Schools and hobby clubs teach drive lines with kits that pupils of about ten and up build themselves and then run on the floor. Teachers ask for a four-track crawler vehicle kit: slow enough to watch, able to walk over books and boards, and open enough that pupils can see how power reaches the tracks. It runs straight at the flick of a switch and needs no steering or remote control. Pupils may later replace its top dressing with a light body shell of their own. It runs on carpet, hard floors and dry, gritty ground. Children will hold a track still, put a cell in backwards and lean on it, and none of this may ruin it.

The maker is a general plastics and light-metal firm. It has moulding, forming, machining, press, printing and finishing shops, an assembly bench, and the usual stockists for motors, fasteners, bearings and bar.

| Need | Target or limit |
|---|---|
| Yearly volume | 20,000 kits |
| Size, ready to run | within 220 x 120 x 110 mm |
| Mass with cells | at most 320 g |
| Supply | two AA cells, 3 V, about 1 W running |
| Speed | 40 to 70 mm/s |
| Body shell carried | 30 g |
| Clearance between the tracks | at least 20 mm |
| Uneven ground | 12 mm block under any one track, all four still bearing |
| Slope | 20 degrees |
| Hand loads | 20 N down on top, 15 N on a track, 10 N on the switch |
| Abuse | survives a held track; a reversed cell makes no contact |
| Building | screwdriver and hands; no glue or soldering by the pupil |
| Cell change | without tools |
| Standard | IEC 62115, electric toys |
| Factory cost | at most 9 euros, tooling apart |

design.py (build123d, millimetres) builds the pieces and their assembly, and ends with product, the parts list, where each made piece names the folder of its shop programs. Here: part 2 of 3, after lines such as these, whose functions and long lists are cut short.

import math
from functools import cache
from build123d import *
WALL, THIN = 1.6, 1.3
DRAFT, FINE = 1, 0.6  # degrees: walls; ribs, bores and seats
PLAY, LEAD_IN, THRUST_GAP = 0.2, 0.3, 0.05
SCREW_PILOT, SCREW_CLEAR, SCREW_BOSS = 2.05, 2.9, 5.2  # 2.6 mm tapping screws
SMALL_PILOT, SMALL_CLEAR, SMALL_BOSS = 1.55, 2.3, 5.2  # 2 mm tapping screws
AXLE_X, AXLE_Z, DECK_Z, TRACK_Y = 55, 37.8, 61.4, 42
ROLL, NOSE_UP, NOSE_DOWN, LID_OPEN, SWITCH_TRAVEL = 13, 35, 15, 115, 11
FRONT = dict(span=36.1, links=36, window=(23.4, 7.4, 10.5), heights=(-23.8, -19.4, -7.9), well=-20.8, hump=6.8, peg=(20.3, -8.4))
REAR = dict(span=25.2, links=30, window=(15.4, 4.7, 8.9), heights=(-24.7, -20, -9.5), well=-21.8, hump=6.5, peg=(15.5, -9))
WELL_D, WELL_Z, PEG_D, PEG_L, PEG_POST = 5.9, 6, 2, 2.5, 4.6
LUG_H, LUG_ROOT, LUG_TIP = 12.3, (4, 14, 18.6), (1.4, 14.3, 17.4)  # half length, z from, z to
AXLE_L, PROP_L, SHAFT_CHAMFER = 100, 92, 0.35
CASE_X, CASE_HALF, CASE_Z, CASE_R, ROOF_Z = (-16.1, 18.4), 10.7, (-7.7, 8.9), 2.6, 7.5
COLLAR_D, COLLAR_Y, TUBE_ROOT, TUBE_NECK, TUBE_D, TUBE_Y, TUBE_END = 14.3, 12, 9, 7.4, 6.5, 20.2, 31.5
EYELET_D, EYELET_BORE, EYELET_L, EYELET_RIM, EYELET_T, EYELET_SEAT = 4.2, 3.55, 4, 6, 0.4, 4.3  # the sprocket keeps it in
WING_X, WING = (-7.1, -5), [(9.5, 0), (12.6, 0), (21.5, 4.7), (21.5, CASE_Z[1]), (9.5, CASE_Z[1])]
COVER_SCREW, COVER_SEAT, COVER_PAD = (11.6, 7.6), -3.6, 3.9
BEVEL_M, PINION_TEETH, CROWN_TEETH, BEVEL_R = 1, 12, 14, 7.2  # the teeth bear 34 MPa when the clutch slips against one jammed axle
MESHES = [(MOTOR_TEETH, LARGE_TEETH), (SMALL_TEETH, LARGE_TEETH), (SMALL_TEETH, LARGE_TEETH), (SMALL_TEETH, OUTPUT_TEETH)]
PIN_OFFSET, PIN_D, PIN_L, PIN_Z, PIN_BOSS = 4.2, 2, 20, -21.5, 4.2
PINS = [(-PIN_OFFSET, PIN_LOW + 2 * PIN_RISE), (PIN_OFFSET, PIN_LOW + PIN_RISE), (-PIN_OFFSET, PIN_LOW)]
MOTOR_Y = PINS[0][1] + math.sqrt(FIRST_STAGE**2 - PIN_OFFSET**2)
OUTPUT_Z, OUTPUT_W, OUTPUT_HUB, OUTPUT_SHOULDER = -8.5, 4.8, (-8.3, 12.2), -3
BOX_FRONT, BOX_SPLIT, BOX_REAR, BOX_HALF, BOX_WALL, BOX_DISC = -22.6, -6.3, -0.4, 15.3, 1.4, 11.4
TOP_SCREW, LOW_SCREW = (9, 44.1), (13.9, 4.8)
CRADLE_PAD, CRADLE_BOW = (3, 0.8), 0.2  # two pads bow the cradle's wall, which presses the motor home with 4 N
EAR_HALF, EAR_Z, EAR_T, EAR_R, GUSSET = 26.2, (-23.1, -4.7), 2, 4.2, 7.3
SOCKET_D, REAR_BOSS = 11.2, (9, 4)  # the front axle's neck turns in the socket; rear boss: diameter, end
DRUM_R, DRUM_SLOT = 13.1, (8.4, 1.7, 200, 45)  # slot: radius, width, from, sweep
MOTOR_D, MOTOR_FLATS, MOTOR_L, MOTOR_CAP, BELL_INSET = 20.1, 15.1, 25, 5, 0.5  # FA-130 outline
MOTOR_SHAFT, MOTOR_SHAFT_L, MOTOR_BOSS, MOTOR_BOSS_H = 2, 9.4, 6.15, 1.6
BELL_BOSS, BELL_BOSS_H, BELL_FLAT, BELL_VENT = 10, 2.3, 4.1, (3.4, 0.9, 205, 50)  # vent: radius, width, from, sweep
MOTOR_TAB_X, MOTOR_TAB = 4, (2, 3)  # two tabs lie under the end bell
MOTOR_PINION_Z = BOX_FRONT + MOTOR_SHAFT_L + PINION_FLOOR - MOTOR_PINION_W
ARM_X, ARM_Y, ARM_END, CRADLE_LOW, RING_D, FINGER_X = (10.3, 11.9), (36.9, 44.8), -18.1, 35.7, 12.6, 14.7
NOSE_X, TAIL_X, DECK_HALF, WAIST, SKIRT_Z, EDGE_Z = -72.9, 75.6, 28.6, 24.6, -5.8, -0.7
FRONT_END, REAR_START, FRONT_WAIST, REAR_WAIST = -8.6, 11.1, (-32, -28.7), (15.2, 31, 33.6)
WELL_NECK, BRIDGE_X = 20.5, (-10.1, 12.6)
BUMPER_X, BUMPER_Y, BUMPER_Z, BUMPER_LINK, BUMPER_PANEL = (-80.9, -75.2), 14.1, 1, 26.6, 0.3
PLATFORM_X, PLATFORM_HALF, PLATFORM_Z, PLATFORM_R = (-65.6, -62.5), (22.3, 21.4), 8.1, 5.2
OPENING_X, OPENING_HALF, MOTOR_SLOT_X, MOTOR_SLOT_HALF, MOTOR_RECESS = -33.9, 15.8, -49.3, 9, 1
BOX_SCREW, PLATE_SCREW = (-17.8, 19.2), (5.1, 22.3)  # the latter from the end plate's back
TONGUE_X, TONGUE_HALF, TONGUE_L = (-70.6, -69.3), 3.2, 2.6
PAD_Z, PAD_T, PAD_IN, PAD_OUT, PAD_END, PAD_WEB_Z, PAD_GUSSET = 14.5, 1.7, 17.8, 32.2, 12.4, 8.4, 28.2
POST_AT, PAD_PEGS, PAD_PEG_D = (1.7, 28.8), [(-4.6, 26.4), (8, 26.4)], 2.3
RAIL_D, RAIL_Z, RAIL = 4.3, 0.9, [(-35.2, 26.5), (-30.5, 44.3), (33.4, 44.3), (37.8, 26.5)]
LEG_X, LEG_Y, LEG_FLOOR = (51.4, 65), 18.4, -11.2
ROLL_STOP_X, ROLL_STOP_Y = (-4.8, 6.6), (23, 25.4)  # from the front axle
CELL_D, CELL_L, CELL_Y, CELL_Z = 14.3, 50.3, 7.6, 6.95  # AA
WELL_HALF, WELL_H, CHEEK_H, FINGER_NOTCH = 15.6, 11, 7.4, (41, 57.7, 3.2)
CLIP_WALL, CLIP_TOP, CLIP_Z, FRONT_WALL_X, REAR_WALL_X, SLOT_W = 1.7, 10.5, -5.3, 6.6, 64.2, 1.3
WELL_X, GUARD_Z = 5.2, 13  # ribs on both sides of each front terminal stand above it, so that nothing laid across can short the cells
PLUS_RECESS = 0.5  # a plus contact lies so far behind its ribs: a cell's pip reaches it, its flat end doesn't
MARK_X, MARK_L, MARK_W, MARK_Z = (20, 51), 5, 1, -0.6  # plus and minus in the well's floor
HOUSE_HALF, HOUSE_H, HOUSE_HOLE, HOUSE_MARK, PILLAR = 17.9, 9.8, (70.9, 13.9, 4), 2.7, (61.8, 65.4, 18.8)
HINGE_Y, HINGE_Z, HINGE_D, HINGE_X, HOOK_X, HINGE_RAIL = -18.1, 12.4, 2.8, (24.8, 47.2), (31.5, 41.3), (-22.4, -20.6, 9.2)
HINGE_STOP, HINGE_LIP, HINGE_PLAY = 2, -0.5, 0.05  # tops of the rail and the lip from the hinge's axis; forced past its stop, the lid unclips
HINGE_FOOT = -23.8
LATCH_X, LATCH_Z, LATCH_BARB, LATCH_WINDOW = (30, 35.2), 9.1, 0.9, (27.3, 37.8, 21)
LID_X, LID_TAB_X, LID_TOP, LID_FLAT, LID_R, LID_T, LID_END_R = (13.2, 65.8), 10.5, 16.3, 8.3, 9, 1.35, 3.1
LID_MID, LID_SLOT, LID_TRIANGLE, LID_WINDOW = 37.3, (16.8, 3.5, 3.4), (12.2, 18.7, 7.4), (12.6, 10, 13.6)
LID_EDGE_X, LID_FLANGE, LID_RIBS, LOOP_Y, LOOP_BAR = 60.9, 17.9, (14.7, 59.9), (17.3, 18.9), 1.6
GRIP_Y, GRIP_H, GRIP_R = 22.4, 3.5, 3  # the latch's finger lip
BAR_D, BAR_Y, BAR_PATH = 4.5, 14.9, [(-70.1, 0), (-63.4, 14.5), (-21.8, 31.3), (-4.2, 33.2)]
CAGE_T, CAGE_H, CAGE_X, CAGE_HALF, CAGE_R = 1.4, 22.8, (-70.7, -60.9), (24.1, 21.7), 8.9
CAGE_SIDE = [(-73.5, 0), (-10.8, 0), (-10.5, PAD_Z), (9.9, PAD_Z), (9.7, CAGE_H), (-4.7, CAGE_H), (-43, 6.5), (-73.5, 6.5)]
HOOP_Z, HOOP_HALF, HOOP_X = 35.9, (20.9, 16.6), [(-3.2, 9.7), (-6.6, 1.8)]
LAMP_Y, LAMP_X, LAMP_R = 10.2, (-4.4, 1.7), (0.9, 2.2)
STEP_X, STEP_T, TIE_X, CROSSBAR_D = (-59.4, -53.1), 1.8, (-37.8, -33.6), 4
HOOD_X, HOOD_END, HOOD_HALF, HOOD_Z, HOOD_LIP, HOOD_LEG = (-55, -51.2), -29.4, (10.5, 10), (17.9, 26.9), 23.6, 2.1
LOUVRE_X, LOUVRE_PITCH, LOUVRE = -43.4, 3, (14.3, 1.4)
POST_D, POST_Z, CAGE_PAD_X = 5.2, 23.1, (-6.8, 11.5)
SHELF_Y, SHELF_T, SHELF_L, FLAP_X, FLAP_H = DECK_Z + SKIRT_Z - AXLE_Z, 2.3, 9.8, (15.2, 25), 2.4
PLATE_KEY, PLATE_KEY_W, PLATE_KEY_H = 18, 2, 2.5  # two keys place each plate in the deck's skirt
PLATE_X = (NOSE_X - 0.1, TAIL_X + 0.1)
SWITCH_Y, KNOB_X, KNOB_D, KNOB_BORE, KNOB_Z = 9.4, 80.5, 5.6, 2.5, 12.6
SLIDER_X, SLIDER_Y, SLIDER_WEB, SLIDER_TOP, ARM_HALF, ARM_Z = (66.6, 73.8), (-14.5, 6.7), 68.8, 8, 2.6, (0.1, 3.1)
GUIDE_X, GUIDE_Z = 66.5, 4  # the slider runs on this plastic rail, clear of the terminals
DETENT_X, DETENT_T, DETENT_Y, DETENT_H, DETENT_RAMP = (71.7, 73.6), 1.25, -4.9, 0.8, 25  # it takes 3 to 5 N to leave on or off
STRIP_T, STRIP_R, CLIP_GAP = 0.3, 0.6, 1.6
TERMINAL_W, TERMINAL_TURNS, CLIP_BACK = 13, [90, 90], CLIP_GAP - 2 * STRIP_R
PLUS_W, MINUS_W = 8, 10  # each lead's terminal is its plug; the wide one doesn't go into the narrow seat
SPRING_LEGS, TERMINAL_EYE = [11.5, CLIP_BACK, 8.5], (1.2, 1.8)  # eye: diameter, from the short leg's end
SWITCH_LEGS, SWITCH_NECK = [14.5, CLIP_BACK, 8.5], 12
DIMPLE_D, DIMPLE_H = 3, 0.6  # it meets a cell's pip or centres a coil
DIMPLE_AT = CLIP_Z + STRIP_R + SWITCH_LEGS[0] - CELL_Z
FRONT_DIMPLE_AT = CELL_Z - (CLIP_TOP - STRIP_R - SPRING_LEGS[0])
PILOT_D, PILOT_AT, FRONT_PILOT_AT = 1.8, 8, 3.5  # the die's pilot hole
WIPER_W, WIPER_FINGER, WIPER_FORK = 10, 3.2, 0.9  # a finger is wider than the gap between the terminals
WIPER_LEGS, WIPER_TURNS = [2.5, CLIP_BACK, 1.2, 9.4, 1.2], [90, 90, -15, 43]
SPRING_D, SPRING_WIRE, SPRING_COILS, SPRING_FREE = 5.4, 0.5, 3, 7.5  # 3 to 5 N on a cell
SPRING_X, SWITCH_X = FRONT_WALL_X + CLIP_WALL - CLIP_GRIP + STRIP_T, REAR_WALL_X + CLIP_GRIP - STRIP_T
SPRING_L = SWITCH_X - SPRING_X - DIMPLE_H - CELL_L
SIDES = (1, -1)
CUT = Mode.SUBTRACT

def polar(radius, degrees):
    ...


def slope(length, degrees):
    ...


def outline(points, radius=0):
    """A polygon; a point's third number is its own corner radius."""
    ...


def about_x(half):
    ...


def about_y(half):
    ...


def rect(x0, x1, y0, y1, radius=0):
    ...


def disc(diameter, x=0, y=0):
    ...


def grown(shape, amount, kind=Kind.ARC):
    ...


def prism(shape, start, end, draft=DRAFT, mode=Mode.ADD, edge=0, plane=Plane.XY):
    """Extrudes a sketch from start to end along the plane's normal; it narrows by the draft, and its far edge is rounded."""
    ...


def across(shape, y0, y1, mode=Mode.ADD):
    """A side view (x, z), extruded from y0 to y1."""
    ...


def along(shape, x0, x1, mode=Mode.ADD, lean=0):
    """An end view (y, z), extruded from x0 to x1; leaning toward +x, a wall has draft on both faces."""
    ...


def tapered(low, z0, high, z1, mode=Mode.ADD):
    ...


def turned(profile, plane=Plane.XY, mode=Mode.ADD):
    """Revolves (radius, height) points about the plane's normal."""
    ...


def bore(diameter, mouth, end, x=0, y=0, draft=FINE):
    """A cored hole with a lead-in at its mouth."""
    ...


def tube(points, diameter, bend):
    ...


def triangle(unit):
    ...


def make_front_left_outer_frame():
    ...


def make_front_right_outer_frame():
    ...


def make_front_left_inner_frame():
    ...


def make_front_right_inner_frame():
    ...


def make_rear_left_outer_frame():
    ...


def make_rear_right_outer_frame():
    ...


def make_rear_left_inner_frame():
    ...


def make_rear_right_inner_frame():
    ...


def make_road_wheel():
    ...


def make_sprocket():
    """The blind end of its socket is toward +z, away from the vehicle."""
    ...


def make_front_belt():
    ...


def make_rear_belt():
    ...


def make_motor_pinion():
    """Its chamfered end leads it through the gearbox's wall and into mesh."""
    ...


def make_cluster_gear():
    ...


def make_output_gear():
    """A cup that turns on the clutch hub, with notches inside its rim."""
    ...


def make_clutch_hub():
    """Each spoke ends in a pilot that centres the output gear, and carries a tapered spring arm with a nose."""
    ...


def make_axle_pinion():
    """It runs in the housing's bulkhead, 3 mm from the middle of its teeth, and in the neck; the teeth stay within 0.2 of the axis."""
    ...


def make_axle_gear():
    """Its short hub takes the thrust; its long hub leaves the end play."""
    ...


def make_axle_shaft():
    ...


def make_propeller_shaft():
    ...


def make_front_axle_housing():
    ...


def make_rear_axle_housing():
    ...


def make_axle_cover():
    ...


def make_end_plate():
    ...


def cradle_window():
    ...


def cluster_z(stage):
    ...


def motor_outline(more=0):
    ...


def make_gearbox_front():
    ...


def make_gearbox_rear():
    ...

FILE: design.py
def make_gear_cover():
    back, below = BOX_REAR + 0.15, rect(-BOX_HALF, BOX_HALF, -BOX_HALF, -0.1)
    radius, width, start, sweep_angle = DRUM_SLOT
    with BuildPart() as cover:
        for end in (BOX_FRONT, back + THIN):
            prism(disc(2 * DRUM_R) & below, BOX_SPLIT, end, FINE)
        prism(disc(2 * BOX_DISC + 0.6), BOX_FRONT, back, FINE, CUT)
        prism(disc(REAR_BOSS[0] + 0.4), back, back + THIN, 0, CUT)
        with BuildSketch(Plane.XY.offset(back)):
            with BuildLine(mode=Mode.PRIVATE) as arc:
                CenterArc((0, 0), radius, start, sweep_angle)
            SlotArc(arc.wire(), width)
        extrude(amount=THIN, mode=CUT)
        for side in SIDES:
            neck = outline([(side * (BOX_DISC + 0.3), -2), (side * (DRUM_R - 0.3), -2), (side * (LOW_SCREW[0] + 1.5), LOW_SCREW[1] - 1),
                (side * (BOX_DISC + 0.8), LOW_SCREW[1])])
            prism(neck + disc(SMALL_BOSS, side * LOW_SCREW[0], LOW_SCREW[1]) - disc(SMALL_CLEAR, side * LOW_SCREW[0], LOW_SCREW[1]), BOX_SPLIT,
                BOX_SPLIT - THIN, 0)
    return cover.part


def make_motor_cradle():
    seat = BOX_FRONT - MOTOR_L
    with BuildPart() as cradle:
        prism(rect(-ARM_X[1], ARM_X[1], CRADLE_LOW, ARM_Y[1]) + disc(RING_D, 0, MOTOR_Y), seat, seat - WALL, 0)
        # The open ring takes the FA-130's 10 mm end boss
        prism(disc(RING_D, 0, MOTOR_Y), seat - WALL, seat - WALL - 0.5, 0)
        bore(BELL_BOSS + PLAY, seat, seat - WALL - 0.5, 0, MOTOR_Y, draft=0)
        for side in SIDES:
            (width, high), y = CRADLE_PAD, MOTOR_Y + side * (RING_D / 2 - 0.1)
            prism(rect(-width / 2, width / 2, y - side * high, y) & disc(RING_D - 0.1, 0, MOTOR_Y), seat, seat + CRADLE_BOW, 0)
            run = slope(ARM_END - seat, FINE)
            top = outline([*[(side * x, seat) for x in ARM_X], *[(side * (x + run), ARM_END) for x in ARM_X[::-1]]])
            side_view = outline([(ARM_Y[0], seat), (ARM_Y[1], seat), (ARM_Y[1] - run, ARM_END), (ARM_Y[0] + run, ARM_END)])
            add(across(top, *ARM_Y, Mode.PRIVATE) & along(side_view, -FINGER_X, FINGER_X, Mode.PRIVATE))
            prism(rect(side * (ARM_X[0] + 0.5), side * FINGER_X, ARM_Y[0] + run, ARM_Y[1] - run, 0.5), ARM_END, ARM_END - THIN, 0)
            along(cradle_window(), side * ARM_X[0], side * FINGER_X, CUT)
    return cradle.part


# Deck, lid, cage and switch


def front_tray():
    return outline(about_x([(NOSE_X, DECK_HALF), (FRONT_WAIST[0], DECK_HALF), (FRONT_WAIST[1], WAIST), (FRONT_END, WAIST)]))


def rear_tray():
    return outline(about_x([(REAR_START, WELL_NECK), (BRIDGE_X[1], WELL_NECK), (REAR_WAIST[0], WAIST), (REAR_WAIST[1], WAIST), (REAR_WAIST[2], DECK_HALF),
        (TAIL_X, DECK_HALF)]))


def round_nosed(x0, x1, half, radius, inset=0):
    return outline(about_x([(x0 + inset, half - inset, radius - inset), (x1 - inset, half - inset)]))


def platform(level, inset=0):
    return round_nosed(PLATFORM_X[level], FRONT_END - 0.3 - level * slope(PLATFORM_Z, DRAFT), PLATFORM_HALF[level], PLATFORM_R, inset)


def deck_pad(side):
    front = BRIDGE_X[0] + 0.2
    return outline([(front, side * PAD_IN), (front, side * (PAD_GUSSET + 0.3)), (front + 3, side * PAD_OUT, 2), (PAD_END - 2.5, side * PAD_OUT, 1.5),
        (PAD_END - 2, side * PAD_GUSSET), (PAD_END, side * (PAD_GUSSET - 0.5)), (PAD_END, side * PAD_IN)])


def bumper_panel(side):
    return rect(side * (BUMPER_Y + 1), side * (DECK_HALF - 1), SKIRT_Z + 1, BUMPER_Z - 1.2)


def leg_pocket(side):
    return rect(LEG_X[0] + WALL, LEG_X[1] - WALL, side * (LEG_Y + WALL), side * (DECK_HALF + 1))


def plate_screws():
    return [(x - math.copysign(PLATE_SCREW[0], x), side * PLATE_SCREW[1]) for x in PLATE_X for side in SIDES]


def guards(y, width):
    """The y from and to of the ribs on both sides of a terminal's seat."""
    return [(y + side * (width + PLAY) / 2, y + side * ((width + PLAY) / 2 + WALL)) for side in SIDES]


def detent_bump(y, tip):
    half = (DETENT_H + 0.1) / slope(1, DETENT_RAMP)
    return outline([(y - half, tip - DETENT_H - 0.1), (y + half, tip - DETENT_H - 0.1), (y, tip, 0.5)])

def make_deck():
    under, pad_under, wall_out = -WALL, PAD_Z - PAD_T, WELL_HALF + WALL
    leg_z = AXLE_Z + CASE_Z[1] - DECK_Z
    with BuildPart() as deck:
        # Two trays with a skirt; the front one carries the bumper blocks and the platform
        for tray in (front_tray(), rear_tray()):
            prism(tray, EDGE_Z, 0, 0, edge=0.5)
            prism(tray, EDGE_Z, SKIRT_Z)
        for side in SIDES:
            block = rect(*BUMPER_X, side * BUMPER_Y, side * DECK_HALF)
            bumper = block + rect(BUMPER_X[1], NOSE_X + 1, side * BUMPER_LINK, side * DECK_HALF)
            prism(bumper, EDGE_Z, BUMPER_Z, 0, edge=0.5)
            prism(bumper, EDGE_Z, SKIRT_Z)
            prism(grown(block, -WALL), SKIRT_Z, BUMPER_Z - WALL, mode=CUT)
            along(bumper_panel(side), BUMPER_X[0], BUMPER_X[0] + BUMPER_PANEL, CUT)
        platform_body = tapered(platform(0), 0, platform(1), PLATFORM_Z, Mode.PRIVATE)
        add(platform_body.fillet(0.8, [e for e in platform_body.edges().group_by(Axis.Z)[-1] if e.center().X < FRONT_END - 1]))
        prism(rect(REAR_WALL_X, TAIL_X, -HOUSE_HALF, HOUSE_HALF), EDGE_Z, HOUSE_H, FINE, edge=0.4)
        for tray in (front_tray(), rear_tray()):
            prism(grown(tray, -WALL, Kind.INTERSECTION), SKIRT_Z, under, mode=CUT)
        prism(rect(REAR_START - 1, REAR_WAIST[0], -WELL_NECK + WALL + 0.3, WELL_NECK - WALL - 0.3), SKIRT_Z, under, mode=CUT)
        tapered(platform(0, WALL), under, platform(1, WALL), PLATFORM_Z - WALL, CUT)
        prism(rect(PLATFORM_X[1] + 0.5, MOTOR_SLOT_X + 1, -MOTOR_SLOT_HALF - WALL, MOTOR_SLOT_HALF + WALL), PLATFORM_Z - 1.2,
            PLATFORM_Z - WALL - MOTOR_RECESS, 0)
        prism(rect(PLATFORM_X[0], MOTOR_SLOT_X, -MOTOR_SLOT_HALF, MOTOR_SLOT_HALF), PLATFORM_Z - MOTOR_RECESS, PAD_Z, 0, CUT)
        prism(rect(MOTOR_SLOT_X, OPENING_X + 1, -MOTOR_SLOT_HALF, MOTOR_SLOT_HALF), 0, PAD_Z, 0, CUT)
        prism(rect(TONGUE_X[0] - PLAY, TONGUE_X[1] + 0.8, -TONGUE_HALF - PLAY, TONGUE_HALF + PLAY), 0, under, 0, CUT)
        # A raised bridge and a rail on each side join the trays
        for side in SIDES:
            prism(deck_pad(side), pad_under, PAD_Z, 0)
            prism(rect(FRONT_END - 1, REAR_START + 0.5, side * PAD_IN, side * (PAD_IN + WALL)), pad_under, PAD_WEB_Z)
            front_wall = [(OPENING_HALF - 1, EDGE_Z), (WAIST, EDGE_Z), (PAD_GUSSET, pad_under + 0.3), (PAD_IN + PLAY, pad_under + 0.3), (PAD_IN, PLATFORM_Z),
                (OPENING_HALF - 1, PLATFORM_Z)]
            along(outline([(side * y, z) for y, z in front_wall]), BRIDGE_X[0], FRONT_END + 0.1, lean=DRAFT)
            rear_wall = [(WELL_HALF + 0.5, EDGE_Z), (WELL_NECK, EDGE_Z), (WAIST - 1, pad_under + 0.3), (PAD_IN + PLAY, pad_under + 0.3), (PAD_IN, WELL_H),
                (WELL_HALF + 0.5, WELL_H)]
            along(outline([(side * y, z) for y, z in rear_wall]), REAR_START - 0.1, BRIDGE_X[1], lean=-DRAFT)
            prism(disc(SCREW_CLEAR, POST_AT[0], side * POST_AT[1]), PAD_Z, pad_under, 0, CUT)
            for x, y in PAD_PEGS:
                prism(disc(PAD_PEG_D + 0.3, x, side * y), PAD_Z, pad_under, 0, CUT)
            add(tube([(x, side * y, RAIL_Z) for x, y in RAIL], RAIL_D, 3))
            with Locations([(x, side * y, RAIL_Z) for x, y in (RAIL[0], RAIL[-1])]):
                Sphere(RAIL_D / 2 + 0.1)
            for (x, y), (toward_x, toward_y), tray in ((RAIL[0], RAIL[1], front_tray()), (RAIL[-1], RAIL[-2], rear_tray())):
                with BuildSketch() as foot:
                    SlotCenterPoint(((x + toward_x) / 2, side * (y + toward_y) / 2), (x, side * y), RAIL_D + 0.3)
                prism(foot.sketch & grown(tray, -0.05, Kind.INTERSECTION), EDGE_Z, RAIL_Z, 0)
        prism(rect(OPENING_X, 0, -OPENING_HALF, OPENING_HALF), SKIRT_Z, PAD_Z, FINE, CUT)
        for side in SIDES:
            # Legs that stand on the rear axle's wings, each with a stop for the wing
            prism(rect(*LEG_X, side * LEG_Y, side * DECK_HALF), EDGE_Z, leg_z)
            prism(leg_pocket(side), 0, LEG_FLOOR, mode=CUT)
            prism(grown(leg_pocket(side), -PLAY), leg_z, LEG_FLOOR - WALL, 0, CUT)
            prism(rect(AXLE_X, AXLE_X - WING_X[1] - 0.05, side * (LEG_Y + 0.3), side * (LEG_Y + WALL + 0.1)), leg_z, leg_z - THIN, 0)
            # The front sleeve's lug meets this rib at the end of the roll; its arc follows the lug through the unit's swing
            lug_z = AXLE_Z - DECK_Z + Vector(TRACK_Y - LUG_TIP[1], LUG_H).rotate(Axis.Z, ROLL).Y
            rib = prism(rect(*(x - AXLE_X for x in ROLL_STOP_X), *(side * y for y in ROLL_STOP_Y)), under, lug_z - 2.5, mode=Mode.PRIVATE)
            add(rib - across(disc(2 * math.hypot(LUG_H, LUG_TIP[0]), -AXLE_X, lug_z - LUG_H), -DECK_HALF, DECK_HALF, Mode.PRIVATE))
            boss = prism(disc(SCREW_BOSS + PLAY, BOX_SCREW[0], side * BOX_SCREW[1]), PLATFORM_Z - 1.2, SKIRT_Z, FINE, Mode.PRIVATE)
            add(boss & (platform_body + prism(front_tray(), 0, SKIRT_Z, 0, Mode.PRIVATE)))
            bore(SCREW_PILOT + 0.1, SKIRT_Z, 2.5, BOX_SCREW[0], side * BOX_SCREW[1])
            prism(disc(SCREW_PILOT + 0.4, BOX_SCREW[0], side * BOX_SCREW[1]), PLATFORM_Z, 2.5, FINE, CUT)
        for x, y in plate_screws():
            prism(disc(SCREW_BOSS, x, y), under, SKIRT_Z)
            bore(SCREW_PILOT + 0.05, SKIRT_Z, 0, x, y)
            key_y, half = math.copysign(PLATE_KEY, y), (PLATE_KEY_W + 0.1) / 2
            prism(rect(x, x + math.copysign(PLATE_SCREW[0], x), key_y - half, key_y + half), SKIRT_Z, SKIRT_Z + PLATE_KEY_H + PLAY, 0, CUT)
        # Well for two AA cells
        prism(rect(WELL_X, REAR_START + 1, -wall_out, wall_out), 0, under, 0)
        prism(rect(FRONT_WALL_X, FRONT_WALL_X + CLIP_WALL, -wall_out, wall_out), 0, CLIP_TOP, FINE, edge=STRIP_R)
        for side in SIDES:
            prism(rect(WELL_X, REAR_START + 1, side * WELL_HALF, side * wall_out), 0, CHEEK_H, FINE)
            prism(rect(REAR_START, REAR_WALL_X + 0.6, side * WELL_HALF, side * wall_out), 0, WELL_H, FINE)
            along(disc(CELL_D + 0.3, side * CELL_Y, CELL_Z + 0.15) & rect(-WELL_HALF, WELL_HALF, -1, 0.5), FRONT_WALL_X + CLIP_WALL, REAR_WALL_X, CUT)
            prism(rect(*PILLAR[:2], side * (WELL_HALF + 0.3), side * PILLAR[2], 1.2), EDGE_Z, HOUSE_H - 0.05, FINE)
            # The right cell's plus is at the tail, the left cell's at the nose
            for x in MARK_X:
                prism(rect(x - MARK_L / 2, x + MARK_L / 2, side * CELL_Y - MARK_W / 2, side * CELL_Y + MARK_W / 2), MARK_Z, 0.5, 0, CUT)
            x = MARK_X[side > 0]
            prism(rect(x - MARK_W / 2, x + MARK_W / 2, side * CELL_Y - MARK_L / 2, side * CELL_Y + MARK_L / 2), MARK_Z, 0.5, 0, CUT)
        shoulder = DIMPLE_H + PLUS_RECESS
        for ys in guards(CELL_Y, MINUS_W):
            prism(rect(WELL_X, SPRING_X + PLAY, *ys), -0.5, GUARD_Z, FINE)
        for ys in guards(-CELL_Y, PLUS_W):
            prism(rect(WELL_X, SPRING_X + shoulder + slope(CELL_Z, FINE), *ys), -0.5, GUARD_Z, FINE)
        for ys in guards(CELL_Y, PLUS_W):
            prism(rect(SWITCH_X - shoulder - slope(CELL_Z, FINE), REAR_WALL_X + 0.5, *ys), -0.5, HOUSE_H - 0.5, FINE)
        x0, x1, low = FINGER_NOTCH
        across(outline([(x0 + 1, low, 1), (x1 - 1, low, 1), (x1, WELL_H + 1), (x0, WELL_H + 1)]), WELL_HALF - 1, wall_out + 1, CUT)
        along(outline([(wall_out - 0.5, LATCH_Z), (wall_out + LATCH_BARB, LATCH_Z), (wall_out + LATCH_BARB, LATCH_Z + 0.4), (wall_out - 0.2, WELL_H + 1),
            (WELL_HALF + 0.3, WELL_H + 1), (WELL_HALF + 0.3, LATCH_Z)]), *LATCH_X)
        prism(rect(*LATCH_WINDOW[:2], wall_out, LATCH_WINDOW[2]), 0, under, 0, CUT)
        # Lid hinge: a rail on two posts, a hook over the lid's bar and a lip that it snaps behind
        rail_out, rail_in, rail_low = HINGE_RAIL
        rail_top, hook_under = HINGE_Z + HINGE_STOP, HINGE_Z + HINGE_D / 2 + HINGE_PLAY
        prism(rect(HINGE_X[0] + WALL, HINGE_X[1] - WALL, rail_out - 0.3, -wall_out), 0, under, 0, CUT)
        for x in (HINGE_X[0], HINGE_X[1] - WALL):
            prism(rect(x, x + WALL, rail_out - 0.3, -WELL_HALF - 0.5), 0, WELL_H, FINE)
            tapered(rect(x + 0.05, x + WALL - 0.05, HINGE_FOOT, rail_in - 0.2), 0, rect(x + 0.2, x + WALL - 0.2, rail_out - 0.2, rail_in - 0.4), rail_top - 0.1)
        along(outline([(rail_out, rail_low), (rail_in - 0.1, rail_low), (rail_in, rail_top), (rail_out + 0.1, rail_top)]), HINGE_X[0] + 0.3, HINGE_X[1] - 0.3)
        back, tip = HINGE_Y - HINGE_D / 2 - PLAY / 2, HINGE_Y + PLAY
        hook = [(rail_in - 0.5, rail_low), (back - 0.1, rail_low), (back, hook_under), (tip, hook_under), (tip, hook_under + WALL, 0.3),
            (rail_out + 0.15, hook_under + WALL, 0.8), (rail_out + 0.1, rail_top), (rail_in - 0.5, rail_top)]
        along(outline(hook), *HOOK_X)
        lip = HINGE_Y + math.sqrt((HINGE_D / 2 + HINGE_PLAY) ** 2 - HINGE_LIP**2)
        prism(rect(*HOOK_X, lip, -WELL_HALF - 0.05), WELL_H - 0.5, HINGE_Z + HINGE_LIP, 0)
        # Switch housing, the edge that its terminals clip over, and the slots that keep all four terminals apart
        prism(rect(REAR_WALL_X + CLIP_WALL, TAIL_X - WALL - 0.1, WALL - HOUSE_HALF, HOUSE_HALF - WALL), under, HOUSE_H - WALL, FINE, CUT)
        prism(rect(SLIDER_X[1] - 1, TAIL_X + 1, SWITCH_Y - SWITCH_TRAVEL - ARM_HALF - 0.1, SWITCH_Y + ARM_HALF + 0.1), SKIRT_Z, ARM_Z[1] + PLAY, FINE, CUT)
        prism(rect(REAR_WALL_X, REAR_WALL_X + CLIP_WALL, -WELL_HALF, WELL_HALF), under, CLIP_Z, FINE, edge=STRIP_R)
        front_slot, rear_slot = FRONT_WALL_X + CLIP_WALL, REAR_WALL_X - SLOT_W
        for slot, y, width in ((front_slot, CELL_Y, MINUS_W), (front_slot, -CELL_Y, PLUS_W), (rear_slot, CELL_Y, PLUS_W), (rear_slot, -CELL_Y, PLUS_W)):
            prism(rect(slot, slot + SLOT_W, y - (width + PLAY) / 2, y + (width + PLAY) / 2), 0.5, under, 0, CUT)
        half = SPRING_D / 2 + 0.4
        prism(rect(SWITCH_X - SPRING_FREE - 0.4, REAR_WALL_X, -CELL_Y - half, -CELL_Y + half), 0.5, under, 0, CUT)  # the rear coil comes in through it
        # The slider's rail, a land between the terminals, half as high as they are thick, and the detent's two notches
        back, land = REAR_WALL_X + CLIP_WALL / 2, CELL_Y - (TERMINAL_W + PLAY) / 2
        prism(rect(back, GUIDE_X, WALL / 2 - HOUSE_HALF, HOUSE_HALF - WALL / 2), HOUSE_H - WALL + 0.1, GUIDE_Z, FINE)
        prism(rect(back, REAR_WALL_X + CLIP_WALL + slope(GUIDE_Z + WALL, FINE) + STRIP_T / 2, -land, land), GUIDE_Z + 0.1, CLIP_Z + STRIP_R, FINE)
        for y in (SWITCH_Y + DETENT_Y, SWITCH_Y + DETENT_Y - SWITCH_TRAVEL):
            along(detent_bump(y, SLIDER_TOP + DETENT_H + 0.05), DETENT_X[0] - 0.4, DETENT_X[1] + PLAY, CUT)
        x, y, size = HOUSE_HOLE
        for side in SIDES:
            prism(rect(x - size / 2, x + size / 2, side * y - size / 2, side * y + size / 2), HOUSE_H, HOUSE_H - WALL, 0, CUT)
        prism(disc(HOUSE_MARK, x), HOUSE_H, HOUSE_H - 0.4, 0, CUT)
    return deck.part


def lid_arch(inset=0):
    radius, top = LID_R - inset, LID_TOP - inset
    return rect(-LID_FLAT - radius, LID_FLAT + radius, top - 3 * radius, top, radius)


def make_battery_lid():
    wall_out, bar = WELL_HALF + WALL, HINGE_D / 2
    with BuildPart() as lid:
        prism(lid_arch(), *LID_X, 0, edge=LID_END_R, plane=Plane.YZ)
        along(outline([(HINGE_Y, HINGE_Z - bar), (-LID_FLAT, HINGE_Z - bar), (-LID_FLAT, HINGE_Z + bar), (HINGE_Y, HINGE_Z + bar)]), LID_X[0], LID_EDGE_X)
        along(outline([(LID_FLAT, WELL_H), (LID_FLANGE, WELL_H), (LID_FLANGE, WELL_H + LID_T, 0.7), (LID_FLAT, WELL_H + LID_T)]), LID_X[0], LID_EDGE_X)
        prism(lid_arch(LID_T), LID_X[0], LID_X[1] - LID_T, 0, CUT, LID_END_R - LID_T, Plane.YZ)
        split(bisect_by=Plane.XY.offset(WELL_H))
        prism(outline(about_x([(LID_X[0], LID_FLAT), (LID_TAB_X, LID_FLAT - 2)])), LID_TOP, LID_TOP - LID_T, 0)
        for x in LID_RIBS:
            along(outline(about_y([(0.5, LID_TOP - 3.9), (3.5, LID_TOP - LID_T)])), x - 0.5, x + 0.5)
        with BuildSketch(Plane.XY.offset(WELL_H)):
            length, width, y = LID_SLOT
            with Locations((LID_MID, y), (LID_MID, -y)):
                SlotOverall(length, width)
            for side in SIDES:
                tip, base, half = LID_TRIANGLE
                add(outline(about_x([(LID_MID + side * tip, 0), (LID_MID + side * base, half)]), 1))
                half, near, far = LID_WINDOW
                add(outline([(LID_MID - half + 1, side * near, 2), (LID_MID + half - 1, side * near, 2), (LID_MID + half, side * far),
                    (LID_MID - half, side * far)]))
            add(rect(HOOK_X[0] - PLAY, HOOK_X[1] + PLAY, HINGE_Y - 2, -LID_WINDOW[1] - 1))
            add(rect(LATCH_X[0] - PLAY, LATCH_X[1] + PLAY, LID_WINDOW[1] + 1, LID_FLANGE + 1))
        extrude(amount=LID_TOP, mode=CUT)
        along(disc(HINGE_D, HINGE_Y, HINGE_Z), LID_X[0], LID_EDGE_X)
        # Latch loop; its bar has a lead-in that rides over the deck's barb
        top, low = LATCH_Z - 0.05, LATCH_Z - LOOP_BAR - 0.3
        for x in (LATCH_X[0] - PLAY - LOOP_BAR, LATCH_X[1] + PLAY):
            along(outline([(LOOP_Y[0], top - 0.5), (LOOP_Y[1], top - 0.5), (LOOP_Y[1], WELL_H + LID_T, 0.8), (wall_out, WELL_H + LID_T), (wall_out, WELL_H),
                (LOOP_Y[0], WELL_H)]), x, x + LOOP_BAR)
        ends = LATCH_X[0] - PLAY - LOOP_BAR, LATCH_X[1] + PLAY + LOOP_BAR
        along(outline([(LOOP_Y[0], top), (LOOP_Y[0], top - 0.9), (LOOP_Y[0] + 0.6, low), (LOOP_Y[1], low), (LOOP_Y[1], top)]), *ends)
        # Finger tab, with a lip to pull outward
        tab = outline([(ends[0], LOOP_Y[1]), (ends[1], LOOP_Y[1]), (ends[1], GRIP_Y, GRIP_R), (ends[0], GRIP_Y, GRIP_R)])
        prism(tab, low, low + LID_T, 0)
        hollow = rect(ends[0] + THIN, ends[1] - THIN, LOOP_Y[1] - GRIP_R, GRIP_Y - THIN, GRIP_R - THIN)
        prism((tab - hollow) & rect(*ends, LOOP_Y[1] + THIN, GRIP_Y), low + LID_T, low + LID_T + GRIP_H, 0)
    return lid.part


def bar_height(x):
    (x0, z0), (x1, z1) = BAR_PATH[1:3]
    return z0 + (z1 - z0) * (x - x0) / (x1 - x0)


def cage_wall(level, inset=0):
    return round_nosed(CAGE_X[level], PAD_END + 5, CAGE_HALF[level], CAGE_R, inset)


def hoop_arch(inset=0):
    return outline(about_y([(HOOP_HALF[0] - inset + 0.3, CAGE_H - 0.8), (HOOP_HALF[1] - inset * 0.7, HOOP_Z - inset, 3 - inset)]))


def hood_plan(level, inset=0):
    return rect(HOOD_X[level] + inset, HOOD_END + inset, inset - HOOD_HALF[level], HOOD_HALF[level] - inset)


def make_roll_cage():
    (foot_x, _), (knee_x, knee_z), _, (end_x, end_z) = BAR_PATH
    with BuildPart() as cage:
        # Skirt round the platform, rising to the hoop
        tapered(cage_wall(0), 0, cage_wall(1), CAGE_H)
        tapered(cage_wall(0, CAGE_T), 0, cage_wall(1, CAGE_T), CAGE_H, CUT)
        full_skirt = cage.part
        across(outline(CAGE_SIDE), -PAD_OUT, PAD_OUT, Mode.INTERSECT)
        (x0, x1), (x2, x3) = HOOP_X
        hoop = along(hoop_arch() - hoop_arch(WALL), x2 - 1, x1 + 1, Mode.PRIVATE)
        add(hoop & across(outline([(x0, CAGE_H - 1), (x1, CAGE_H - 1), (x1 - 0.1, CAGE_H), (x3, HOOP_Z + 0.1), (x2, HOOP_Z + 0.1)]), -PAD_OUT, PAD_OUT,
            Mode.PRIVATE))
        for side in SIDES:
            # Each bar is webbed into the skirt and into the hoop's corner
            inner, outer = side * (BAR_Y - BAR_D / 2 - 0.1), side * (BAR_Y + BAR_D / 2 + 0.1)
            add(full_skirt & across(outline([(foot_x, 0), (knee_x, 0), (knee_x, knee_z)]), inner, outer, Mode.PRIVATE))
            along(hoop_arch(0.05) & rect(inner, outer, end_z - 0.4, HOOP_Z), x2, end_x + PLAY)
            path = [(foot_x - (knee_x - foot_x) / 4, -knee_z / 4), *BAR_PATH[1:]]
            add(tube([(x, side * BAR_Y, z) for x, z in path], BAR_D, 3))
            turned([(0, LAMP_X[0]), (LAMP_R[0], LAMP_X[0], 0.5), (LAMP_R[1], LAMP_X[1], 1.2), (0, LAMP_X[1])],
                Plane((0, side * LAMP_Y, HOOP_Z - 0.05), (0, 1, 0), (1, 0, 0)))
        split(bisect_by=Plane.XY)
        across(disc(CROSSBAR_D, BAR_PATH[2][0], BAR_PATH[2][1] - 0.1), -BAR_Y, BAR_Y)
        prism(rect(*TONGUE_X, -TONGUE_HALF, TONGUE_HALF), 0, -TONGUE_L, edge=LEAD_IN)
        # Louvred hood over the motor, on two legs and two ties
        with BuildPart() as hood:
            tapered(hood_plan(0), HOOD_Z[0], hood_plan(1), HOOD_Z[1])
            fillet([e for e in hood.edges() if e.center().Z > HOOD_Z[0] + 1 and e.center().X < HOOD_END - 1], 1.4)
            tapered(hood_plan(0, CAGE_T), HOOD_Z[0], hood_plan(1, CAGE_T), HOOD_Z[1] - CAGE_T, CUT)
            run = (HOOD_X[1] - HOOD_X[0]) * (HOOD_LIP - HOOD_Z[0]) / (HOOD_Z[1] - HOOD_Z[0])
            leg = HOOD_X[0] + HOOD_LEG
            across(outline([(leg, HOOD_Z[0]), (HOOD_END, HOOD_Z[0]), (HOOD_END, HOOD_LIP + 0.5), (leg + run, HOOD_LIP, 1)]), -BAR_Y, BAR_Y, CUT)
            prism(rect(HOOD_X[0], HOOD_END, HOOD_LEG - HOOD_HALF[0], HOOD_HALF[0] - HOOD_LEG), HOOD_Z[0], HOOD_LIP - 0.8, mode=CUT)
            with BuildSketch(Plane.XY.offset(HOOD_Z[1])):
                with Locations((LOUVRE_X, 0)), GridLocations(LOUVRE_PITCH, 0, 3, 1):
                    SlotOverall(*LOUVRE, rotation=90)
            extrude(amount=-2, mode=CUT)
        across(outline([(x, bar_height(x) + dz - 0.3) for x, dz in ((STEP_X[0], -STEP_T / 2), (STEP_X[1], -STEP_T / 2), (STEP_X[1], STEP_T / 2),
            (STEP_X[0], STEP_T / 2))]), -BAR_Y, BAR_Y)
        for side in SIDES:
            prism(rect(*TIE_X, side * (HOOD_HALF[1] - 0.6), side * BAR_Y), HOOD_LIP + 1, HOOD_LIP + 2.2, 0)
            # Pad with two pegs and the screw post
            x0, x1 = CAGE_PAD_X
            pad = [(x0, CAGE_HALF[1] + 0.2), (x0, PAD_GUSSET), (x0 + 2.5, PAD_OUT, 2), (x1 - 2, PAD_OUT, 1.5), (x1, PAD_GUSSET, 1), (x1, CAGE_HALF[1] + 0.2)]
            prism(outline([(x, side * y, *r) for x, y, *r in pad]), PAD_Z, PAD_Z + WALL, 0)
            prism(disc(POST_D + 0.3, POST_AT[0], side * POST_AT[1]), PAD_Z + WALL, POST_Z, 2, edge=0.4)
            prism(rect(POST_AT[0] - 0.6, POST_AT[0] + 0.6, side * (CAGE_HALF[1] + 0.1), side * (POST_AT[1] - 2)), PAD_Z + WALL, PAD_Z + 4.2, 0)
            bore(SCREW_PILOT + 0.05, PAD_Z, POST_Z - 1, POST_AT[0], side * POST_AT[1])
            for x, y in PAD_PEGS:
                prism(disc(PAD_PEG_D, x, side * y), PAD_Z, PAD_Z - WALL, edge=LEAD_IN)
                prism(disc(PAD_PEG_D - 0.4, x, side * y), PAD_Z + WALL, PAD_Z + WALL - 0.4, 0, CUT)
    return cage.part


def make_switch_slider():
    """Two chamfered shoes at the ends of a long web guide it; a spring arm with a bump holds it on and off."""
    middle, (left, right), (front, back) = sum(ARM_Z) / 2, SLIDER_Y, SLIDER_X
    shoes = [outline([(front, y + LEAD_IN), (front + PLAY, y), (back - PLAY, y), (back, y + LEAD_IN), (back, y + THIN - LEAD_IN), (back - PLAY, y + THIN),
        (front + PLAY, y + THIN), (front, y + THIN - LEAD_IN)]) for y in (left, right - THIN)]
    web = rect(SLIDER_WEB, SLIDER_WEB + CLIP_WALL + 0.1, left + 0.4, right - 0.4)
    rib = rect(SLIDER_WEB - 1, SLIDER_WEB + 1, -right, THIN - right)  # the wiper sits between this rib and the right shoe
    with BuildPart() as slider:
        prism(shoes[0] + shoes[1] + web, middle, SKIRT_Z, FINE)
        prism(shoes[0] + shoes[1] + rib, middle, SLIDER_TOP, FINE)
        prism(web, middle, SLIDER_TOP - STRIP_T, FINE, edge=STRIP_R)
        bump = detent_bump(DETENT_Y, SLIDER_TOP + DETENT_H)
        along(rect(left + THIN / 2, bump.bounding_box().max.X, SLIDER_TOP - DETENT_T, SLIDER_TOP) + bump, *DETENT_X)
        prism(rect(SLIDER_WEB + 1, KNOB_X, -ARM_HALF, ARM_HALF) + disc(KNOB_D, KNOB_X), *ARM_Z, 0)
        prism(disc(KNOB_D, KNOB_X), ARM_Z[1], KNOB_Z, FINE, edge=0.3)
        prism(disc(KNOB_BORE, KNOB_X), KNOB_Z, ARM_Z[1], FINE, CUT)
    return slider.part


def bent_strip(legs, turns, width):
    """Strip that starts along +x on z = 0; a positive turn folds it up."""
    with BuildSketch() as section:
        at, heading = Vector(0, STRIP_T / 2), 0
        for leg, turn in zip(legs, [*turns, 0]):
            with Locations(Location(at, heading)):
                Rectangle(leg, STRIP_T, align=(Align.MIN, Align.CENTER))
            at += Vector(polar(leg, heading))
            if turn:
                square = math.copysign(90, turn)
                centre = at + Vector(polar(STRIP_R + STRIP_T / 2, heading + square))
                wedge = outline([(0, 0), *[polar(3 * (STRIP_R + STRIP_T), heading - square + turn * k / 2) for k in range(3)]])
                add(Pos(centre) * ((disc(2 * (STRIP_R + STRIP_T)) - disc(2 * STRIP_R)) & wedge))
                heading += turn
                at = centre + Vector(polar(STRIP_R + STRIP_T / 2, heading - square))
    across(section.sketch, -width / 2, width / 2)


def dimple(at, pilot_at):
    shape = [(0, 0), (DIMPLE_D / 2 + DIMPLE_H, 0), (DIMPLE_D / 2, -DIMPLE_H), (0, -DIMPLE_H)]
    turned(shape, Plane((at, 0, 0)))
    turned(shape, Plane((at, 0, STRIP_T)), CUT)
    prism(disc(PILOT_D, pilot_at), 0, STRIP_T, 0, CUT)


def lead_terminal(width):
    """A clip that plugs onto the well's front wall, with an eye for its lead."""
    diameter, from_end = TERMINAL_EYE
    with BuildPart() as terminal:
        bent_strip(SPRING_LEGS, TERMINAL_TURNS, width)
        dimple(FRONT_DIMPLE_AT, FRONT_PILOT_AT)
        prism(disc(diameter, SPRING_LEGS[0] - SPRING_LEGS[2] + from_end), CLIP_GAP, CLIP_GAP + 3 * STRIP_T, 0, CUT)
    return terminal.part


def make_spring_terminal():
    return lead_terminal(MINUS_W)


def make_plus_terminal():
    return lead_terminal(PLUS_W)


def make_switch_terminal():
    with BuildPart() as terminal:
        bent_strip(SWITCH_LEGS, TERMINAL_TURNS, TERMINAL_W)
        for side in SIDES:
            prism(rect(0, SWITCH_NECK, side * PLUS_W / 2, side * TERMINAL_W), 0, STRIP_T, 0, CUT)
        dimple(DIMPLE_AT, PILOT_AT)
    return terminal.part


def make_switch_wiper():
    gap = WIPER_W / 2 - WIPER_FINGER
    with BuildPart() as wiper:
        bent_strip(WIPER_LEGS, WIPER_TURNS, WIPER_W)
        prism(rect(-sum(WIPER_LEGS), WIPER_LEGS[0] - WIPER_FORK, -gap, gap), CLIP_GAP, sum(WIPER_LEGS), 0, CUT)
    return wiper.part


def make_contact_spring():
    with BuildPart() as spring:
        prism(disc(SPRING_D) - disc(SPRING_D - 2 * SPRING_WIRE), 0, SPRING_L, 0)
    return spring.part


# Bought parts


def make_motor():
    radius, width, start, sweep_angle = BELL_VENT
    back = -MOTOR_L - BELL_BOSS_H
    with BuildPart() as motor:
        prism(motor_outline(), MOTOR_CAP - MOTOR_L, 0, 0, edge=0.9)
        prism(motor_outline(-BELL_INSET), MOTOR_CAP - MOTOR_L, -MOTOR_L, 0)
        prism(disc(MOTOR_BOSS), 0, MOTOR_BOSS_H, 0, edge=PLAY)
        prism(disc(MOTOR_SHAFT + 0.04), -MOTOR_BOSS_H - 1, MOTOR_BOSS_H, 0, CUT)
        # End boss with its flat, its bearing's hole and two vents
        prism(disc(BELL_BOSS) & rect(-BELL_BOSS, BELL_BOSS, -BELL_BOSS, BELL_FLAT), -MOTOR_L, back, 0)
        prism(disc(MOTOR_SHAFT + 0.4), back, back + 0.8, 0, CUT)
        with BuildSketch(Plane.XY.offset(back)):
            for first in (start, 540 - start - sweep_angle):
                with BuildLine(mode=Mode.PRIVATE) as arc:
                    CenterArc((0, 0), radius, first, sweep_angle)
                SlotArc(arc.wire(), width)
        extrude(amount=1.5, mode=CUT)
        for side in SIDES:
            tab = rect(side * MOTOR_TAB_X - MOTOR_TAB[0] / 2, side * MOTOR_TAB_X + MOTOR_TAB[0] / 2, 1 - MOTOR_L, 1 - MOTOR_L + MOTOR_TAB[1])
            across(tab, -MOTOR_FLATS / 2, BELL_INSET - MOTOR_FLATS / 2)
        across(rect(-2.6, -1.8, -13, -6), MOTOR_FLATS / 2 - 0.5, MOTOR_FLATS, CUT)  # vent
        across(rect(-1.2, 1.2, MOTOR_CAP - MOTOR_L, MOTOR_CAP - MOTOR_L + 1.5), MOTOR_FLATS / 2 - BELL_INSET, MOTOR_FLATS, CUT)  # the end bell's key
    return motor.part


def make_motor_shaft():
    # The knurl under the pinion isn't drawn
    with BuildPart() as shaft:
        prism(disc(MOTOR_SHAFT), -MOTOR_BOSS_H - 0.9, MOTOR_SHAFT_L, 0, edge=0.2)
    return shaft.part


def make_gear_pin():
    with BuildPart() as pin:
        prism(disc(PIN_D), 0, PIN_L, 0)
        chamfer(pin.edges().filter_by(GeomType.CIRCLE), 0.2)
    return pin.part


def make_eyelet():
    inner, outer, rim = EYELET_BORE / 2, EYELET_D / 2, EYELET_RIM / 2
    with BuildPart() as eyelet:
        turned([(inner, -EYELET_L), (outer, -EYELET_L), (outer, 0), (rim, 0), (rim, EYELET_T), (inner, EYELET_T, 0.3)])
    return eyelet.part


def make_cell():
    r, shoulder, nub = CELL_D / 2, CELL_L - 1.2, 2.55
    with BuildPart() as cell:
        turned([(0, 0), (r - 0.4, 0), (r, 0.5), (r, shoulder - 0.5), (r - 0.4, shoulder), (nub, shoulder), (nub, CELL_L), (0, CELL_L)])
    return cell.part


def make_tapping_screw(d, length):
    head, high = 0.95 * d, 0.83 * d
    with BuildPart() as screw:
        turned([(0, -length), (0.1 * d, -length), (d / 2, 0.8 * d - length), (d / 2, 0), (head, 0), (head, 0.48 * d), (0.64 * d, high), (0, high)])
        for turn in (0, 90):
            prism(Rot(0, 0, turn) * rect(-0.5 * d, 0.5 * d, -0.11 * d, 0.11 * d), high, 0.35 * d, 0, CUT)
    return screw.part


def meshed(driver, teeth, phase, wheel, wheel_teeth):
    """The turn of a wheel whose gap takes the driver's tooth."""
    line = math.degrees(math.atan2(wheel[1] - driver[1], wheel[0] - driver[0]))
    return line + 180 - (180 - teeth * (line - phase)) / wheel_teeth


if __name__ == "__main__":
    on_deck, on_shaft = Pos(0, 0, DECK_Z), Location(Plane((0, 0, AXLE_Z), (0, 1, 0), (1, 0, 0)))

    axles = [Pos(-AXLE_X, 0, AXLE_Z), Pos(AXLE_X, 0, AXLE_Z) * Rot(0, 0, 180)]
    plates = [Location(Plane((x, 0, AXLE_Z), (0, end, 0), (end, 0, 0))) for x, end in zip(PLATE_X, (-1, 1))]
    # Track units in the order front left, front right, rear left, rear right
    units = [Pos(x, y, AXLE_Z) * Rot(90, 0, 0) for x in (-AXLE_X, AXLE_X) for y in (-TRACK_Y, TRACK_Y)]
    kinds, flip, upward = [FRONT, FRONT, REAR, REAR], Rot(0, 180, 0), Rot(180, 0, 0)
    phases = [0]
    for driver, wheel, (small, large) in zip([(0, MOTOR_Y), *PINS], [*PINS, (0, 0)], MESHES):
        phases.append(meshed(driver, small, phases[-1], wheel, large))
    # The clutch hub's hexagon turns the whole drive line; the train is turned to suit
    turn = -phases[-1]
    for stage in reversed(range(len(MESHES))):
        small, large = MESHES[stage]
        turn *= -large / small
        phases[stage] += turn
    # The leads' terminals clip over the front wall's top, the switch terminals under the rear wall's edge
    front_clips = [on_deck * Location(Plane((SPRING_X, side * CELL_Y, CLIP_TOP - STRIP_R - SPRING_LEGS[0]), (0, 0, 1), (-1, 0, 0))) for side in SIDES]
    rear_clips = [on_deck * Location(Plane((SWITCH_X, side * CELL_Y, CELL_Z + DIMPLE_AT), (0, 0, -1), (1, 0, 0))) for side in SIDES]
    wiper_at = (SLIDER_WEB + 0.1 + CLIP_GAP + STRIP_T, SWITCH_Y, SLIDER_TOP - STRIP_T - STRIP_R - WIPER_LEGS[0])

    plate, cover, pinion, crown, shaft = make_end_plate(), make_axle_cover(), make_axle_pinion(), make_axle_gear(), make_axle_shaft()
    cluster, pin, eyelet, sprocket, wheel = make_cluster_gear(), make_gear_pin(), make_eyelet(), make_sprocket(), make_road_wheel()
    front_belt, rear_belt, spring, cell = make_front_belt(), make_rear_belt(), make_contact_spring(), make_cell()
    switch_terminal = make_switch_terminal()
    deck_screw, frame_screw = make_tapping_screw(2.6, 8), make_tapping_screw(2.6, 12)
    case_screw, cover_screw = make_tapping_screw(2, 12), make_tapping_screw(2, 6)

    assembly = Compound(children=[
        on_deck * make_deck(),  # Deck-1
        on_deck * make_roll_cage(),  # Roll cage-1
        on_deck * make_battery_lid(),  # Battery lid-1
        on_deck * Pos(0, SWITCH_Y, 0) * make_switch_slider(),  # Switch slider-1
        on_deck * Location(Plane(wiper_at, (0, 0, 1), (-1, 0, 0))) * make_switch_wiper(),  # Switch wiper-1
        front_clips[0] * make_spring_terminal(),  # Spring terminal-1
        front_clips[1] * make_plus_terminal(),  # Plus terminal-1
        *[place * switch_terminal for place in rear_clips],  # Switch terminal
        on_deck * Pos(SPRING_X, CELL_Y, CELL_Z) * Rot(0, 90, 0) * spring,  # Contact spring-1
        on_deck * Pos(SWITCH_X, -CELL_Y, CELL_Z) * Rot(0, -90, 0) * spring,  # Contact spring-2
        on_deck * Pos(SPRING_X + SPRING_L, CELL_Y, CELL_Z) * Rot(0, 90, 0) * cell,  # Cell-1
        on_deck * Pos(SWITCH_X - SPRING_L, -CELL_Y, CELL_Z) * Rot(0, -90, 0) * cell,  # Cell-2
        on_shaft * make_gearbox_front(),  # Gearbox front-1
        on_shaft * make_gearbox_rear(),  # Gearbox rear-1
        on_shaft * make_gear_cover(),  # Gear cover-1
        on_shaft * make_motor_cradle(),  # Motor cradle-1
        on_shaft * Pos(0, MOTOR_Y, BOX_FRONT) * make_motor(),  # Motor-1
        on_shaft * Pos(0, MOTOR_Y, BOX_FRONT) * make_motor_shaft(),  # Motor shaft-1
        on_shaft * Pos(0, MOTOR_Y, MOTOR_PINION_Z) * Rot(0, 0, phases[0]) * make_motor_pinion(),  # Motor pinion-1
        *[on_shaft * Pos(x, y, PIN_Z) * pin for x, y in PINS],  # Gear pin
        *[on_shaft * Pos(x, y, cluster_z(k)) * Rot(0, 0, phases[k + 1]) * cluster for k, (x, y) in enumerate(PINS)],  # Cluster gear
        on_shaft * Pos(0, 0, OUTPUT_Z) * make_output_gear(),  # Output gear-1
        on_shaft * Pos(0, 0, OUTPUT_Z) * make_clutch_hub(),  # Clutch hub-1
        on_shaft * make_propeller_shaft(),  # Propeller shaft-1
        axles[0] * make_front_axle_housing(),  # Front axle housing-1
        axles[1] * make_rear_axle_housing(),  # Rear axle housing-1
        *[place * cover for place in axles],  # Axle cover
        *[place * Location(Plane.YZ) * pinion for place in axles],  # Axle pinion
        *[place * Rot(-90, 0, 0) * crown for place in axles],  # Axle gear
        *[place * Rot(-90, 0, 0) * shaft for place in axles],  # Axle shaft
        *[place * Rot(side * 90, 0, 0) * Pos(0, 0, TUBE_END) * eyelet for place in axles for side in SIDES],  # Eyelet
        *[place * plate for place in plates],  # End plate
        units[0] * make_front_left_outer_frame(),  # Front left outer frame-1
        units[0] * flip * make_front_left_inner_frame(),  # Front left inner frame-1
        units[1] * flip * make_front_right_outer_frame(),  # Front right outer frame-1
        units[1] * make_front_right_inner_frame(),  # Front right inner frame-1
        units[2] * make_rear_left_outer_frame(),  # Rear left outer frame-1
        units[2] * flip * make_rear_left_inner_frame(),  # Rear left inner frame-1
        units[3] * flip * make_rear_right_outer_frame(),  # Rear right outer frame-1
        units[3] * make_rear_right_inner_frame(),  # Rear right inner frame-1
        *[place * Rot(0, 180 * (k % 2), 0) * sprocket for k, place in enumerate(units)],  # Sprocket
        *[place * Pos(x, y) * wheel for place, kind in zip(units, kinds) for x, y in triangle(kind)[1:]],  # Road wheel
        *[place * front_belt for place in units[:2]],  # Front belt
        *[place * rear_belt for place in units[2:]],  # Rear belt
        *[place * Rot(0, 180 * (k % 2), 0) * Pos(0, kinds[k]["well"], WELL_Z) * frame_screw for k, place in enumerate(units)],  # Frame screw
        *[on_deck * Pos(x, y, SKIRT_Z - SHELF_T - 0.05) * upward * deck_screw for x, y in plate_screws()],  # Deck screw
        *[on_deck * Pos(BOX_SCREW[0], side * BOX_SCREW[1], SKIRT_Z - EAR_T) * upward * deck_screw for side in SIDES],  # Deck screw
        *[on_deck * Pos(POST_AT[0], side * POST_AT[1], PAD_Z - PAD_T) * upward * deck_screw for side in SIDES],  # Deck screw
        *[on_shaft * Pos(side * x, y, BOX_REAR) * case_screw for x, y in (TOP_SCREW, LOW_SCREW) for side in SIDES],  # Gearbox screw
        *[place * Pos(COVER_SCREW[0], side * COVER_SCREW[1], COVER_SEAT - THIN) * upward * cover_screw for place in axles for side in SIDES],  # Cover screw
    ])

    corners = ["front left", "front right", "rear left", "rear right"]
    frames = [[f"{corner.capitalize()} {half} frame-1" for half in ("inner", "outer")] for corner in corners]
    belts = ["Front belt-1", "Front belt-2", "Rear belt-1", "Rear belt-2"]
    ends = ["front", "rear"]
    road_wheels = [(f"{corner} {end} wheel", f"Road wheel-{2 * k + n + 1}", k, triangle(kinds[k])[n + 1])
        for k, corner in enumerate(corners) for n, end in enumerate(("leading", "trailing"))]
    train = ["motor", "first cluster", "second cluster", "third cluster", "propeller shaft"]
    train_gears = ["Motor pinion-1", "Cluster gear-1", "Cluster gear-2", "Cluster gear-3", "Output gear-1"]
    ratio = math.prod(large / small for small, large in MESHES) * CROWN_TEETH / PINION_TEETH  # 254:1
    stage_efficiency, belt_speed = 0.9, 54  # each of five greased stages; mm/s
    black, orange = "#23262b plastic", "#f59a14 plastic"
    X, Y, Z, BACK_X, LEFT, DOWN = [1, 0, 0], [0, 1, 0], [0, 0, 1], [-1, 0, 0], [0, -1, 0], [0, 0, -1]

    def made(names, material, finish, **more):
        return {name: {"folder": name.lower().replace(" ", "_"), "material": material, "finish": finish, **more} for name in names}

    def copies(name, *numbers):
        return [f"{name}-{n}" for n in numbers]

    def put(names, way, travel):
        return {"put": names if isinstance(names, list) else [names], "from": way, "travel": travel}

    def axle_steps(k):
        way, n = (1, -1)[k], k + 1
        return [
            {"put": [f"{ends[k].capitalize()} axle housing-1"]},
            {"put": [f"Axle pinion-{n}"], "path": [[-way * 16, 0, 0], [0, 0, -20]]},
            {"put": [f"Axle gear-{n}"], "path": [[-way * 3.5, 0, 0], [0, 0, -20]]},
            put(f"Eyelet-{2 * k + 1}", [0, -way, 0], 8),
            put(f"Eyelet-{2 * k + 2}", [0, way, 0], 8),
            put(f"Axle shaft-{n}", Y, AXLE_L),
            put(f"Axle cover-{n}", DOWN, 10),
            put(copies("Cover screw", 2 * k + 1, 2 * k + 2), DOWN, 15),
        ]

    def unit_steps(k):
        out = (LEFT, Y)[k % 2]
        return [
            {"put": [frames[k][0]]},
            put([f"Sprocket-{k + 1}", *copies("Road wheel", 2 * k + 1, 2 * k + 2)], out, 25),
            put(frames[k][1], out, 25),
            put(f"Frame screw-{k + 1}", out, 20),
            {"put": [belts[k]], "in_place": "wound"},  # it is stretched over the wheels
        ]

    def lead(side, finish, arch):
        """From a tab under the motor, beside the cradle, over the horn and across behind the gearbox to the eye of the other side's terminal."""
        tab, eye = BOX_FRONT - MOTOR_L + 2.5, DECK_Z + CLIP_TOP - STRIP_R - SPRING_LEGS[2] + TERMINAL_EYE[1]
        start = [((tab, MOTOR_TAB_X, AXLE_Z + MOTOR_Y - MOTOR_FLATS / 2 - 0.6), (0, 1, 0)), ((tab, 8.4, 70.4), (0.1, 0.7, 0.7))]
        beside = [((-42.5, 13, 74), (0.7, 0.6, 0.5)), ((-30, 15.2, 80.5), (1, 0, 0.45))]
        end = [((FRONT_WALL_X - 0.9, -CELL_Y, eye), (0.3, -0.2, -1))]
        way = [*start, *beside, *arch, *end]
        return {"d": 1.3, "finish": finish, "through": [["frame", [x, side * y, z], [u, side * v, w]] for (x, y, z), (u, v, w) in way]}

    def hinge(name, on, moves, at, axis, **more):
        return {"name": name, "type": "hinge", "on": on, "moves": moves, "at": list(at), "axis": axis, **more}

    motor_name = "small brushed DC motor 130, 3 V, 12000 rpm, knurled shaft, built-in PTC protector, with two leads"
    product = {
        "name": "Four-track crawler kit",
        "yearly": 20000,
        "pieces": {
            **made(["Deck", "Roll cage", "Battery lid", "Switch slider", "Gear cover", "Axle cover"], "ABS", black),
            **made([copy[:-2] for pair in frames for copy in pair], "ABS", black),
            **made(["Gearbox front", "Gearbox rear", "Front axle housing", "Rear axle housing", "End plate"], "ABS", orange),
            **made(["Motor cradle"], "ABS", orange, flexible=True),
            **made(["Motor pinion", "Cluster gear", "Output gear", "Clutch hub", "Axle pinion", "Axle gear"], "acetal (POM)", "white plastic"),
            **made(["Sprocket", "Road wheel"], "acetal (POM)", black),
            **made(["Front belt", "Rear belt"], "TPE", "#35383d rubber"),
            **made(["Propeller shaft", "Axle shaft"], "free-cutting steel 11SMnPb30", "nickel"),
            **made(["Spring terminal", "Plus terminal", "Switch terminal", "Switch wiper"], "phosphor bronze", "nickel", flexible=True),
            **made(["Contact spring"], "spring steel", "nickel"),
            "Motor": {"bought": motor_name, "material": "steel", "finish": "zinc steel", "grams": 17.7},
            "Motor shaft": {"bought": motor_name, "material": "steel", "finish": "steel", "grams": 0.3},
            "Cell": {"bought": "CELL AA", "finish": "#2447b8 paint", "grams": 23},
            "Gear pin": {"bought": f"ISO2338 {PIN_D}x{PIN_L}"},
            "Eyelet": {"bought": "flanged brass eyelet bush for a 3 mm hexagon shaft, 3.55 x 4.2 x 4", "material": "brass", "finish": "brass", "grams": 0.2},
            "Deck screw": {"bought": "TAPPING 2.6x8"},
            "Frame screw": {"bought": "TAPPING 2.6x12"},
            "Gearbox screw": {"bought": "TAPPING 2x12"},
            "Cover screw": {"bought": "TAPPING 2x6"},
        },
        "bodies": {
            "frame": ["Deck-1"],
            "lid": ["Battery lid-1"],
            "switch": ["Switch slider-1", "Switch wiper-1"],
            "motor": ["Motor shaft-1", "Motor pinion-1"],
            **{train[k]: [train_gears[k]] for k in (1, 2, 3)},
            "propeller shaft": ["Propeller shaft-1", "Output gear-1", "Clutch hub-1", "Axle pinion-2"],
            "front pinion": ["Axle pinion-1"],
            "front housing": ["Front axle housing-1", "Axle cover-1", *copies("Cover screw", 1, 2), *copies("Eyelet", 1, 2)],
            **{f"{end} axle": [f"Axle shaft-{k + 1}", f"Axle gear-{k + 1}", *copies("Sprocket", 2 * k + 1, 2 * k + 2)] for k, end in enumerate(ends)},
            **{f"{corner} unit": [*frames[k], f"Frame screw-{k + 1}", belts[k]] for k, corner in enumerate(corners)},
            **{name: [copy] for name, copy, *_ in road_wheels},
        },
